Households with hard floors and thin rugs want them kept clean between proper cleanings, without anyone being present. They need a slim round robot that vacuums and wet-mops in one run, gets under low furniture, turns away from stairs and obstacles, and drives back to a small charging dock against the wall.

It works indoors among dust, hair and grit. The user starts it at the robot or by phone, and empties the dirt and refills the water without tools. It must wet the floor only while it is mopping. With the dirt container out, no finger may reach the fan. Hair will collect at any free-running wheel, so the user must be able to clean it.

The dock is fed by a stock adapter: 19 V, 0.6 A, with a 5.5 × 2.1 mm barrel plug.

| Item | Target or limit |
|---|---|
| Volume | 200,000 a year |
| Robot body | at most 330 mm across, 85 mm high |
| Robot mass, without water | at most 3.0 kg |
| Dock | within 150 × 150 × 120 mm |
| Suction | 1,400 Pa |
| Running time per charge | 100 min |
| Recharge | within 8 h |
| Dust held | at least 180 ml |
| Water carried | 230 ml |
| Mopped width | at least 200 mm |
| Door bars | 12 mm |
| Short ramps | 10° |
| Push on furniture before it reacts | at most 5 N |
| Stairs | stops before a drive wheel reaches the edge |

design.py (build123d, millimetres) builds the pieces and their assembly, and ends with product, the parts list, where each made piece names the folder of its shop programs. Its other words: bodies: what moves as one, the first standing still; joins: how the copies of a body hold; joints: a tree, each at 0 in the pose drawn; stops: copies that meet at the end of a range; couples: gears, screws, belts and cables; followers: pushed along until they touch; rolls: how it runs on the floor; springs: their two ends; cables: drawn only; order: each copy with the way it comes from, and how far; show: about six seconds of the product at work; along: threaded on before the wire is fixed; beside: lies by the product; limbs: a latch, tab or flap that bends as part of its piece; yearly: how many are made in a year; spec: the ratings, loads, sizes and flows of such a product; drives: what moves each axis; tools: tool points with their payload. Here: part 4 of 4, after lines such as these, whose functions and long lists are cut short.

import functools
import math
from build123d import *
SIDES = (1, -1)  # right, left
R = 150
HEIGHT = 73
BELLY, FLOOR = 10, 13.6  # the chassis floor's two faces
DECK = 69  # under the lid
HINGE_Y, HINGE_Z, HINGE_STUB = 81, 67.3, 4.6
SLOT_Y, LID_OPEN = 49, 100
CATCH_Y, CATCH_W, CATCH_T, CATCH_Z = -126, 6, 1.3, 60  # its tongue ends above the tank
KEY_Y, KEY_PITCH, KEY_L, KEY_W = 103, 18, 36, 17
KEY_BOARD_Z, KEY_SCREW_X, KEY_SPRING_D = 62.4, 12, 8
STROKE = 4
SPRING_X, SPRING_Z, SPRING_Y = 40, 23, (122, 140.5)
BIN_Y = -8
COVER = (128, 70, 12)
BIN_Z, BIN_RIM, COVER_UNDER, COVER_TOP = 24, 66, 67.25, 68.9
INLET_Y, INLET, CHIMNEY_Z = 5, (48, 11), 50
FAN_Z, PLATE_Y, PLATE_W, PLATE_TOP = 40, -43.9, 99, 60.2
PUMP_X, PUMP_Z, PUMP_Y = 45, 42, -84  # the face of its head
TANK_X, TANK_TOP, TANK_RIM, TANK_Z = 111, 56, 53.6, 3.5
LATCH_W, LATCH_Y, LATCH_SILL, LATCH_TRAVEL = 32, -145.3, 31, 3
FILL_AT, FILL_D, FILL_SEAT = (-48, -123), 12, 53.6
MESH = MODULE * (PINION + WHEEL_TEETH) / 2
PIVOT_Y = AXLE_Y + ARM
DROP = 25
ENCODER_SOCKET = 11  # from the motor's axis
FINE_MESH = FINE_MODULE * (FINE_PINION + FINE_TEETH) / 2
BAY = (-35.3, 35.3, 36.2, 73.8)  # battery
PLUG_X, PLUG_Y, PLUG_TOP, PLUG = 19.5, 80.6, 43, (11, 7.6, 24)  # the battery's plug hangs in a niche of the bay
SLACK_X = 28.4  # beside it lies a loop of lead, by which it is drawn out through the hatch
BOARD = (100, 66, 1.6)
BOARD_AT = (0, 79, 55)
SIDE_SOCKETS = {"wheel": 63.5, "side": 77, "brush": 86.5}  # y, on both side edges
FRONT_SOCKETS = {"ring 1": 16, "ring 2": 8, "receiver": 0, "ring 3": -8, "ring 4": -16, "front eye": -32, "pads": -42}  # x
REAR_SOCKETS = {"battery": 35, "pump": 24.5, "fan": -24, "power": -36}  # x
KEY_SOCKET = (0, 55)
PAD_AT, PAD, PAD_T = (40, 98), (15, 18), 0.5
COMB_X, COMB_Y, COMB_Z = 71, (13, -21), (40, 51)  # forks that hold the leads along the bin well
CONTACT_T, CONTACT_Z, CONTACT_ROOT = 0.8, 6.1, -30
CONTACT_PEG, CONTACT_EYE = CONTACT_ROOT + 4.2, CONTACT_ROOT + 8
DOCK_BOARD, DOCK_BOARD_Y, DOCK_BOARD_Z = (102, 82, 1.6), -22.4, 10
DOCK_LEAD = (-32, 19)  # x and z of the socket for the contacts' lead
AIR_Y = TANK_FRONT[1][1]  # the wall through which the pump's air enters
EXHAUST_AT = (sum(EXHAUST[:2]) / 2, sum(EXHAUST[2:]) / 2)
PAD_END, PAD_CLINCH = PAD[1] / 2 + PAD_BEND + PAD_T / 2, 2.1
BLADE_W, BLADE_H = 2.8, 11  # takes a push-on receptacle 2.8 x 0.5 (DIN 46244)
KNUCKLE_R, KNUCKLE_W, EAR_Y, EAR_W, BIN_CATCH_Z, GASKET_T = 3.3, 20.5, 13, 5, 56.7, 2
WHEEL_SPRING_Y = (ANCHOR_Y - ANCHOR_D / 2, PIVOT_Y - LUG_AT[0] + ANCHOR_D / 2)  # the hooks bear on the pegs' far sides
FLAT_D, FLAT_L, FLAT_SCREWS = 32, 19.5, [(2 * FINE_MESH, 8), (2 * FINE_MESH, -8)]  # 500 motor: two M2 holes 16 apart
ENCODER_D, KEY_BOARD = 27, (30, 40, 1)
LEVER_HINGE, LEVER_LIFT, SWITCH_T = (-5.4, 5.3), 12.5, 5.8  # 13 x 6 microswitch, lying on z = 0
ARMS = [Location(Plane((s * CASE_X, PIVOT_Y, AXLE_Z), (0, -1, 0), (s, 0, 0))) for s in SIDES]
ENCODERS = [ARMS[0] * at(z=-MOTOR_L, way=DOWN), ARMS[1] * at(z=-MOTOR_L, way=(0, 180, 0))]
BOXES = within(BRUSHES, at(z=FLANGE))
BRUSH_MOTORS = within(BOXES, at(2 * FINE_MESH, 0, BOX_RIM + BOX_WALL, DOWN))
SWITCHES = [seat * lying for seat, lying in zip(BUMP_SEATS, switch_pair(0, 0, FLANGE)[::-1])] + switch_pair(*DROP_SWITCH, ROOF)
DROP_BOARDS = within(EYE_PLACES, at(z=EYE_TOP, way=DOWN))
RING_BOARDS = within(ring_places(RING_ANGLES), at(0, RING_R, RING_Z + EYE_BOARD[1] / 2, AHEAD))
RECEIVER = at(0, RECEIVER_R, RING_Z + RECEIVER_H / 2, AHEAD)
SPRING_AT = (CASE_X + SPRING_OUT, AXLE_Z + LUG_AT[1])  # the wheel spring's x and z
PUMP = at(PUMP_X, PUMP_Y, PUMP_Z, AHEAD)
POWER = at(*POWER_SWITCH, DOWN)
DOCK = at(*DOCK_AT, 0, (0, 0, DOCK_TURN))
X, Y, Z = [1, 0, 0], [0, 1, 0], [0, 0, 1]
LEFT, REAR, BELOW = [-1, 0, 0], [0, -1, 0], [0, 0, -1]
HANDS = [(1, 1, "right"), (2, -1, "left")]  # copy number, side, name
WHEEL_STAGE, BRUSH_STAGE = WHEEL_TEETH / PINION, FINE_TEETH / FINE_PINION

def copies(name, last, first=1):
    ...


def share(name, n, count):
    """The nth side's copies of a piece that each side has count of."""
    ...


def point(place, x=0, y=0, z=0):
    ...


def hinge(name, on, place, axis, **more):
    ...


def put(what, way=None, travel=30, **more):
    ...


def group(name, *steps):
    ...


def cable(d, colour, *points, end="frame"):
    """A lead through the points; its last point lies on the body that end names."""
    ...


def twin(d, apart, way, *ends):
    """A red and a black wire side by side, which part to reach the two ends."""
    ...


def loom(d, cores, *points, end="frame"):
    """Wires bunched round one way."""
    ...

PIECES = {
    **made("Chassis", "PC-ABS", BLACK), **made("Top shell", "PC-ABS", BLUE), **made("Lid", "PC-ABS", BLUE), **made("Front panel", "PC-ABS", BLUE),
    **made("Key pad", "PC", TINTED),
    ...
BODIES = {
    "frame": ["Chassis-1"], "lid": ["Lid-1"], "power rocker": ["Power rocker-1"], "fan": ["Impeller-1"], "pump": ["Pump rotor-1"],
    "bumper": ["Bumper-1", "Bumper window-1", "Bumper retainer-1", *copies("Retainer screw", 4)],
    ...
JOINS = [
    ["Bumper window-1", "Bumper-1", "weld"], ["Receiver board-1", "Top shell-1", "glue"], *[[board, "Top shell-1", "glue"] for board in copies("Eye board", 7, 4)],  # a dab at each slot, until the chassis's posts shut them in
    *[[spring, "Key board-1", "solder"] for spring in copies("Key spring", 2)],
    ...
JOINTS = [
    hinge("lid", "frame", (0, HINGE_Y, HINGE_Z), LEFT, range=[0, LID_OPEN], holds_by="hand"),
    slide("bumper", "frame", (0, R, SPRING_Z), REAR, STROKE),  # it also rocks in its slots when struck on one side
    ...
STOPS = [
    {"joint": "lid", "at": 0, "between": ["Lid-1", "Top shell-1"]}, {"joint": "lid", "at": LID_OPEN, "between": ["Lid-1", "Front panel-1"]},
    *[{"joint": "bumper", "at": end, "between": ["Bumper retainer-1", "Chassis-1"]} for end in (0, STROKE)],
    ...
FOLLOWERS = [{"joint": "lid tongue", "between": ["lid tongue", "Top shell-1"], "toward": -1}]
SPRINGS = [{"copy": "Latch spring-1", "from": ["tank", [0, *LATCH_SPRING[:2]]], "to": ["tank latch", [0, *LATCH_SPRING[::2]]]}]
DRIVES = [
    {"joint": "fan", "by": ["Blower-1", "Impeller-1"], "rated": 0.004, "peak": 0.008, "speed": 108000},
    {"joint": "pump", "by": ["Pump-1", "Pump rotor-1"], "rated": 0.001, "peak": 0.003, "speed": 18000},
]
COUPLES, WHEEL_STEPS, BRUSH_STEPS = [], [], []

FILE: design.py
for n, s, hand in HANDS:
    arm, box, outward, inward = ARMS[n - 1], BOXES[n - 1], [s, 0, 0], [-s, 0, 0]
    case, hood = f"{hand.title()} gear case-1", f"{hand.title()} hood-1"
    first, second = share("Wheel cluster", n, 2)
    BODIES |= {
        f"{hand} arm": [case, f"Gear cover-{n}", f"Wheel motor-{n}", f"Encoder board-{n}", f"Bush-{n}", f"Lug washer-{n}", f"Lug screw-{n}", *share("Cover screw", n, 4), *share("Wheel motor screw", n, 2), *share("Gear pin", n, 2)],
        f"{hand} wheel": [f"Tyre-{n}", f"Wheel hub-{n}", f"Wheel shaft-{n}", f"Output gear-{n}"],
        f"{hand} second gear": [second], f"{hand} first gear": [first], f"{hand} wheel rotor": [f"Wheel rotor-{n}", f"Wheel pinion-{n}", f"Encoder magnet-{n}"],
        f"{hand} brush": [f"Brush gear-{n}", f"Brush hub-{n}", f"Felt washer-{n}", *share("Bristle tuft", n, 3)],
        f"{hand} brush gear": [f"Brush cluster-{n}"], f"{hand} brush rotor": [f"Brush rotor-{n}", f"Brush pinion-{n}"],
    }
    JOINS += [  # the shafts are knurled where gears are pressed on, and are drawn plain
        [f"Bush-{n}", case, "press"], [f"Encoder board-{n}", f"Wheel motor-{n}", "solder"],
        [f"Wheel pinion-{n}", f"Wheel rotor-{n}", "press"], [f"Encoder magnet-{n}", f"Wheel rotor-{n}", "glue"],
        [f"Tyre-{n}", f"Wheel hub-{n}", "overmould"], [f"Wheel shaft-{n}", f"Wheel hub-{n}", "press"], [f"Output gear-{n}", f"Wheel shaft-{n}", "press"],
        [f"Microswitch-{n + 2}", hood, "press"],
        [f"Brush pinion-{n}", f"Brush rotor-{n}", "press"], [f"Brush hub-{n}", f"Brush gear-{n}", "snap"],
        *[[f"Brush hub-{n}", tuft, "overmould"] for tuft in share("Bristle tuft", n, 3)],
    ]
    JOINTS += [
        hinge(f"{hand} arm", "frame", point(arm), X, range=[0, DROP], lifted=True),
        *[hinge(f"{hand} {name}", f"{hand} arm", point(arm, k * MESH), LEFT) for k, name in enumerate(("wheel rotor", "first gear", "second gear", "wheel"))],
        *[hinge(f"{hand} {name}", "frame", point(box, k * FINE_MESH), [0, 0, s]) for k, name in enumerate(("brush", "brush gear", "brush rotor"))],
    ]
    STOPS += [{"joint": f"{hand} arm", "at": end, "between": [case, hood]} for end in (0, DROP)]
    COUPLES += [{"follows": f"{hand} {follows}", "drive": f"{hand} {drive}", "ratio": -ratio, "between": between} for follows, drive, ratio, between in (
        ("second gear", "wheel", WHEEL_STAGE, [second, f"Output gear-{n}"]),
        ("first gear", "second gear", WHEEL_STAGE, [first, second]),
        ("wheel rotor", "first gear", WHEEL_STAGE, [f"Wheel pinion-{n}", first]),
        ("brush gear", "brush", BRUSH_STAGE, [f"Brush cluster-{n}", f"Brush gear-{n}"]),
        ("brush rotor", "brush gear", BRUSH_STAGE, [f"Brush pinion-{n}", f"Brush cluster-{n}"]))]
    FOLLOWERS += [{"joint": f"{hand} bump lever", "between": [f"Switch lever-{n}", "Bumper-1"], "toward": -1}, {"joint": f"{hand} lift lever", "between": [f"Switch lever-{n + 2}", case], "toward": -1}]
    SPRINGS += [
        {"copy": f"Wheel spring-{n}", **{end: [body, [s * SPRING_AT[0], y, SPRING_AT[1]]] for end, body, y in zip(("from", "to"), ("frame", f"{hand} arm"), WHEEL_SPRING_Y)}},
        {"copy": f"Bumper spring-{n}", **{end: [body, [s * SPRING_X, y, SPRING_Z]] for end, body, y in zip(("from", "to"), ("frame", "bumper"), SPRING_Y)}},
    ]
    DRIVES += [
        {"joint": f"{hand} wheel", "by": [f"Wheel motor-{n}", f"Wheel rotor-{n}"], "rated": 0.12, "peak": 0.33, "speed": 500},
        {"joint": f"{hand} brush", "by": [f"Brush motor-{n}", f"Brush rotor-{n}"], "rated": 0.03, "peak": 0.08, "speed": 1020},
    ]
    WHEEL_STEPS += [
        group(f"{hand} wheel", put(f"Wheel hub-{n}"), put(f"Tyre-{n}", outward), put(f"Wheel shaft-{n}", inward, 35)),
        group(f"{hand} module", put(case), put(f"Bush-{n}", inward), put(share("Gear pin", n, 2), outward),
              put(f"Wheel motor-{n}, Wheel rotor-{n}", inward, 40), put(share("Wheel motor screw", n, 2), outward), put(f"Wheel pinion-{n}", outward),
              put(f"Encoder board-{n}", inward), put(f"Encoder magnet-{n}", inward), put(f"@{hand} wheel", inward, 60),
              put(first, outward), put(second, outward), put(f"Output gear-{n}", outward), put(f"Gear cover-{n}", outward), put(share("Cover screw", n, 4), outward)),
        put(f"@{hand} module", Z, 70), put(hood, Z, 60),
    ]
    BRUSH_STEPS += [
        put(f"Brush case-{n}", Z, 50), put(f"Brush pin-{n}", Z, 50), put(f"Brush gear-{n}", Z, 60), put(f"Brush cluster-{n}", Z, 50),
        group(f"{hand} brush motor", put(f"Brush cover-{n}"), put(f"Brush motor-{n}, Brush rotor-{n}", Z), put(share("Brush motor screw", n, 2), BELOW), put(f"Brush pinion-{n}", BELOW)),
        put(f"@{hand} brush motor", Z, 50), put(share("Gearbox screw", n, 3), Z, 50),
        group(f"{hand} brush", put(share("Bristle tuft", n, 3)), put(f"Brush hub-{n}", Z)),
    ]

DOCK_COPIES = ["Dock base-1", "Dock sole-1", "Dock tower-1", "Dock window-1", "Dock lens-1", "Dock board-1", *copies("Dock contact", 2), *copies("Contact screw", 2),
               *copies("Tower screw", 2), *copies("Sole screw", 3), *copies("Dock foot", 5)]
ORDER = [
    put("Chassis-1"), put(copies("Charging pad", 2), BELOW), put("Power switch-1, Power rocker-1", BELOW),
    group("roller", put("Caster roller-1"), put("Caster axle-1", X)),
    group("caster", put("Caster cup-1"), put("Caster stem-1", BELOW, 40), put("@roller", BELOW)),
    put("@caster", BELOW, 40), put("Caster clip-1", LEFT, 10),
    group("mouth", put("Suction mouth-1"), put("Inlet seal-1", Z), put("Mouth lip-1", Z)), put("@mouth", BELOW), put(copies("Mouth screw", 2), BELOW),
    put(copies("Drop lens", 6), Z, 50), put(copies("Eye board", 3), Z, 50), put(copies("Eye screw", 3), Z, 50),
    put("Microswitch-1, Switch lever-1, Microswitch-2, Switch lever-2", Z, 50),
    group("plate", put("Blower plate-1"), put("Filter seal-1", Y), put("Blower seal-1", REAR)), put("@plate", Z, 50),
    put(["Exhaust foam-1", *copies("Blower mount", 2)], Z, 50), put("Blower-1, Impeller-1", Z, 60), put(copies("Blower washer", 2), Z, 60), put(copies("Blower screw", 2), Z, 60),
    group("pump", put("Pump-1, Pump rotor-1"), put("Air hose-1", REAR), put("Nozzle-1", REAR)), put("@pump", Z, 40),
    *WHEEL_STEPS, put(copies("Hood screw", 6), Z, 50), put("Microswitch-3, Switch lever-3, Microswitch-4, Switch lever-4", Z),
    put(copies("Wheel spring", 2), Z), put(copies("Anchor washer", 2), Z), put(copies("Anchor screw", 2), Z),
    *[put(f"{name}-{n}", [s, 0, 0]) for n, s, _ in HANDS for name in ("Lug washer", "Lug screw")],
    *BRUSH_STEPS, put("Battery plug-1", BELOW, 55), put("Main board-1", Z), put(copies("Board screw", 4), Z),
    group("tank", put("Tank-1"), put("Air valve-1", Y), put("Latch spring-1", Z), put("Tank latch-1", Z),  # the welding nest holds the latch down by its ribs
          put("Tank cover-1", Z), put("Fill plug-1", Z), put(copies("Cotton plug", 4), BELOW), put("Hook tape-1, Loop tape-1, Rear hook tape-1, Rear loop tape-1", BELOW), put("Mop cloth-1", BELOW)),  # the loop tapes come sewn to the cloth
    put("@tank", REAR, 90),
    group("filter", put("Filter frame-1"), put("Filter pleats-1", Y), put("Filter band-1", Y)),
    group("bin cover", put("Bin cover-1"), put("Bin gasket-1", BELOW)),
    group("bin", put("Dustbin-1"), put("Chimney flap-1", Z), put("Filter foam-1", REAR), put("@filter", REAR), put("@bin cover", Z), put("Bin pin-1", Y, 60)),
    group("keys", put("Key board-1"), put(copies("Key spring", 2), Z)),
    group("top", put("Top shell-1"), put("@bin", Z, 60), put("Lid-1", Z, 60, turn={"at": [0, HINGE_Y, HINGE_Z], "axis": LEFT, "angle": 60}),
          put("@keys", BELOW, 60), put(copies("Key screw", 2), BELOW, 60), put("Key pad-1", Z),
          put("Front panel-1", Z), put(copies("Panel screw", 4), BELOW, 60), put([*copies("Eye board", 7, 4), "Receiver board-1"], BELOW, 50)),
    put("@top", Z, 70), put(copies("Shell screw", 6), BELOW, 60),
    put(copies("Bumper spring", 2), Y), group("bumper", put("Bumper-1"), put("Bumper window-1", Y, 120)), put("@bumper", Y, 150),
    put("Bumper retainer-1", BELOW), put(copies("Retainer screw", 4), BELOW),
    put("Battery-1", BELOW, 55), put("Battery hatch-1", BELOW), put(copies("Hatch screw", 2), BELOW),
    put(copies("Felt washer", 2), BELOW), put("@right brush", BELOW), put("@left brush", BELOW),
    group("tower", put("Dock tower-1"), put("Dock window-1", REAR), put("Dock lens-1", BELOW, 100)),
    group("dock", put("Dock base-1"), put(copies("Dock contact", 2), BELOW), put(copies("Contact screw", 2), BELOW), put("Dock board-1", Z, 80), put("@tower", Z, 100),
          put(copies("Tower screw", 2), BELOW, 90), put("Dock sole-1", BELOW), put(copies("Sole screw", 3), BELOW), put(copies("Dock foot", 5), BELOW)),
    put("@dock", Z, 110),
]

# Supply rails
#   19 V, 0.6 A       adapter > dock socket > dock board (fuse) > dock contacts > charging pads > "pads" leads > CN3704 on the main board,
#                     which charges by itself, even a pack that has cut out: trickle, 0.47 A, 16.8 V, stop, within the thermistor's window
#   14.4 V, 3 A peak  battery > its plug > "battery" lead (with thermistor) > 3 A fuse > "power" leads > power switch > all motor drivers
#   3.3 V, 0.6 A      step-down converter on the main board, fed by battery or dock > controller, radio, gyro, keys and all sensors
# Loads and inputs
#   wheel motors: a DRV8871 bridge each, limited to 0.43 A; with the encoder's Hall switch in a five-core cable from the "wheel" sockets
#   brush motors, 0.4 A stalled, and pump, 0.1 A: a MOSFET with flyback diode each; twin leads from the "brush" and "pump" sockets
#   the left brush motor has its leads the other way round, so that both brushes sweep inward
#   blower, 0.9 A: its own driver; four-core cable (supply, PWM, speed) from the "fan" socket
#   lift switches: twin leads from the "wheel" sockets; bump switches and side drop sensors: from the "side" sockets
#   front drop sensor, obstacle sensors, receivers, keys: a cable each to the controller's inputs
# No lead is soldered in final assembly: motors, pump, microswitches and dock contacts get their leads and plugs beforehand, and the
# leads of pads and power switch end in push-on receptacles 2.8. The top shell's six leads have slack to be plugged in with the shell 80 up.
# There is no stop button: the power switch cuts all drives, and a lifted wheel or a key stops them through the controller.
SOCKET_Z, SOCKET_X = BOARD_AT[2] + BOARD[2] + 1.8, BOARD[0] / 2 - 1
SOCKET_FRONT, SOCKET_REAR = (BOARD_AT[1] + s * (BOARD[1] / 2 - 1) for s in SIDES)
WIRE, THIN, FINE = 1.1, 0.8, 0.6


def front_socket(name):
    return (FRONT_SOCKETS[name], SOCKET_FRONT, SOCKET_Z), (FRONT_SOCKETS[name], SOCKET_FRONT + 3, SOCKET_Z)


def rear_socket(name):
    return (REAR_SOCKETS[name], SOCKET_REAR, SOCKET_Z), (REAR_SOCKETS[name], SOCKET_REAR - 3, SOCKET_Z)


def side_socket(name, offset=0):
    return (SOCKET_X, SIDE_SOCKETS[name] + offset, SOCKET_Z), (SOCKET_X + 5, SIDE_SOCKETS[name] + offset, SOCKET_Z)


def sided(s, *points):
    return [(s * x, y, z) for x, y, z in points]


def combed(z):
    """Through the right side's two forks."""
    return [(COMB_X, y + run, z) for y in COMB_Y for run in (3, -3)]


LEAD_Y = DOCK_BOARD_Y - DOCK_BOARD[2] - 1.9
LEAD_WAY = [(CONTACT_ROOT - 0.5, 4.8), (CONTACT_ROOT - 2, 9), (LEAD_Y - 1.5, 13.5), (LEAD_Y, DOCK_LEAD[1] - 2), (LEAD_Y, DOCK_LEAD[1] + 1)]
BLADE_AT = (PAD_AT[0], PAD_AT[1] + PAD_END, BELLY + BLADE_H)

CABLES = [
    *loom(WIRE, 3, *rear_socket("battery"), (34, 38.5, 56.5), (29, 39, 55), (27.5, 44, 52), (27.5, 72, 52), (SLACK_X, 76, 47), (SLACK_X, 75.6, 19),
          (SLACK_X, 79.4, 15), (SLACK_X, 83, 19), (SLACK_X, 82.8, 43), (24, 82, 48), (PLUG_X, PLUG_Y, 45), (PLUG_X, PLUG_Y, PLUG_TOP - 1)),
    *loom(WIRE, 3, (PLUG_X, PLUG_Y, PLUG_TOP + 1 - PLUG[2]), (PLUG_X, PLUG_Y, 17.5), (PLUG_X, PLUG_Y - 4, 14.2), (PLUG_X, BAY[3] - 4, 16)),
    *twin(THIN, (0.8, 0, 0.8), [*rear_socket("pump"), (30, 35, 60), (48, 34, 57), (66, 28, 49), *combed(46), (70, -36, 48), (62, -50, 52), (52, -53, 52)], *[point(PUMP, x, -0.6, 33.6) for x in (5, -5)]),
    *loom(THIN, 4, *rear_socket("fan"), (-30, 35, 57), (-48, 33.5, 54), (-66, 27, 50), *sided(-1, *combed(48)), (-72, -40, 50), (-70, -74, 52), (-55, -87, 52), (-26, -92, 48), (-13, -92, FAN_Z + 5.4)),
    *twin(WIRE, (1.1, 0, 1.1), [*rear_socket("power"), (-42, 37, 56), (-56, 33, 48), (-68, 24, 44), *sided(-1, *combed(43)), (-74, -35, 43), (-81, -50, 40)], *[point(POWER, x, 0, -16.5) for x in (0, 5)]),
    cable(WIRE, "red", *front_socket("pads"), (-38, 117, 52), (-28, 112.6, 46), (0, 112.6, 45), (28, 112.6, 42), (37, 111.5, 35), (40, 109, 28), BLADE_AT),
    cable(WIRE, "black", *[(x - 1.5, y, z) for x, y, z in front_socket("pads")], (-42, 118, 52), (-40, 113, 38), *sided(-1, (40, 109, 28), BLADE_AT)),
    *loom(FINE, 5, (*KEY_SOCKET, SOCKET_Z), (0, KEY_SOCKET[1] + 4, SOCKET_Z), (4, 63, 61.5), (14, 64, 64), (38, 64, 64), (44, 69, 64), (38, 74, 64), (12, 74, 63), (2, 77, 61.3), (0, 81, 61), (0, KEY_Y - KEY_BOARD[1] / 2 + 2, KEY_BOARD_Z - 1.5)),
    *loom(FINE, 4, *front_socket("front eye"), (-33, 122, 56), (-29, 129, 49), (-16, 128, 41), (-4, 125.5, 35), point(DROP_BOARDS[0], z=-1.5)),
    *loom(FINE, 4, *front_socket("receiver"), (1, 117, 54), (4, 115, 49), (9, 106, 43), (12, 96, 37), (13, 99, 30), (9, 110, 30), (4, 117, 38), (1, 119, 47), (0, 121.5, 51.5), point(RECEIVER, z=-1.5)),
]
for n, s, hand in HANDS:
    bump, lift, inner, outer = SWITCHES[n - 1], SWITCHES[n + 1], (1, 2)[n - 1], (0, 3)[n - 1]
    terminals = lambda switch: [point(switch, x, -4.5, SWITCH_T / 2) for x in (-5.08, 0)]
    CABLES += [
        *loom(THIN, 5, *sided(s, *side_socket("wheel", -1.5), (66, 60, 59), (77, 50, 60), (82, PIVOT_Y + 2, 54)), point(ENCODERS[n - 1], 0, ENCODER_SOCKET, 2.6), end=f"{hand} arm"),
        *twin(THIN, (0, 0.9, 0.6), sided(s, *side_socket("wheel", 4), (70, 64, 57), (88, 44, 56), (95, 26, 57), (104, 19.5, 59)), *terminals(lift)),
        *loom(FINE, 4, *sided(s, *side_socket("side", -1), (68, 75, 54), (84, 68, 42), (104, 64.5, 37)), point(DROP_BOARDS[n], z=-1.5)),
        *twin(THIN, (0, 0.9, 0.6), sided(s, *side_socket("side", 2), (66, 80, 57), (82, 80, 44), (93, 79, 35), (105, 77, 32)), *terminals(bump)),
        *twin(WIRE, (0, 1.5, 0), sided(s, *side_socket("brush"), (60, 91, 57.5)), *[point(BRUSH_MOTORS[n - 1], x, 0, -FLAT_L - 2.2) for x in (-9 * s, 9 * s)]),
        *loom(FINE, 4, *front_socket(f"ring {inner + 1}"), *sided(s, (12, 123, 58), (26, 128, 56), (36, 124, 50), (40, 119, 38), (45, 116, 30), (52, 115, 32), (54, 114, 43), (58, 112, 49)), point(RING_BOARDS[inner], z=-1.5)),
        *loom(FINE, 4, *[(x, y - dy, z) for (x, y, z), dy in zip(front_socket(f"ring {outer + 1}"), (0, 1.5))], *sided(s, (23, 115.5, 56), (36, 114, 54), (62, 108, 55), (80, 102, 44), (84, 84, 35), (93, 74, 35.5), (103, 69, 39.5), (106.5, 69.3, 46.5)), point(RING_BOARDS[outer], z=-1.5)),
        cable(WIRE, ("red", "black")[n - 1], *[point(DOCK, *p) for p in (
            (s * PAD_AT[0], CONTACT_EYE, CONTACT_Z - 0.3), (s * 35.5, CONTACT_EYE - 2, 4.2), *[(DOCK_LEAD[0] + 8, CONTACT_EYE - 2, 4.2)] * (s > 0), *[(DOCK_LEAD[0] + 0.75 * s, y, z) for y, z in LEAD_WAY])]),
    ]

product = {
    "name": "Slim round vacuum and mop robot with charging dock",
    "yearly": 200000,
    "pieces": PIECES, "bodies": BODIES, "joins": JOINS, "joints": JOINTS, "stops": STOPS, "couples": COUPLES, "followers": FOLLOWERS, "springs": SPRINGS, "drives": DRIVES,
    "limbs": [
        {"name": "lid tongue", "of": "Lid-1", "box": [[-CATCH_W, CATCH_Y - 3, CATCH_Z - 4], [CATCH_W, CATCH_Y + 3, DECK]], "at": [0, CATCH_Y, DECK], "axis": X, "range": [0, 6]},
        {"name": "bin catch", "of": "Bin cover-1", "box": [[COVER[0] / 2 + 0.05, BIN_Y - 11, BIN_CATCH_Z - 4], [COVER[0] / 2 + 3, BIN_Y + 11, BIN_RIM]], "at": [COVER[0] / 2 + 0.8, BIN_Y, BIN_RIM], "axis": REAR, "range": [0, 8]},
    ],
    "rolls": {"along": Y, "wheels": [["right wheel", "Tyre-1"], ["left wheel", "Tyre-2"], ["caster roller", "Caster roller-1"]]},
    "tools": [{"on": "Tank-1", "at": [0, FILL_AT[1], TANK_TOP / 2], "payload_kg": 0.23}],  # the water
    "beside": DOCK_COPIES,  # the dock is a unit of its own, which stands against a wall
    "cables": CABLES,
    "order": ORDER,
    "show": [
        {"light": True, "seconds": 0.3},
        {"move": {"roll": 240, "right brush": 1440, "left brush": 1440, "fan": 3600, "pump": 1440}, "seconds": 3, "steady": True},
        {"move": {"bumper": STROKE}, "seconds": 0.3}, {"move": {"bumper": 0}, "seconds": 0.3},
        {"move": {"lid": LID_OPEN}, "seconds": 1}, {"move": {"bin": 60}, "seconds": 0.8}, {"move": {"bin": 0}, "seconds": 0.6}, {"move": {"lid": 0}, "seconds": 0.8},
        {"move": {"tank latch": LATCH_TRAVEL}, "seconds": 0.3}, {"move": {"tank": 80}, "seconds": 0.7}, {"move": {"tank": 0}, "seconds": 0.6}, {"move": {"tank latch": 0}, "seconds": 0.3},
    ],
    "spec": {
        "size": [2 * R, 2 * R, HEIGHT], "grams": 2600, "volts": 14.4, "watts": 20, "run_hours": 1.67,
        "flows": [
            {"of": "air", "bar": 0.014, "in": [0, INLET_Y, BELLY], "out": [*EXHAUST_AT, BELLY + 1], "bore": 2},
            {"of": "air", "bar": 0.05, "in": point(PUMP, z=2), "out": [PUMP_X, AIR_Y - 14, PUMP_Z], "bore": 1.2},
        ],
    },
}
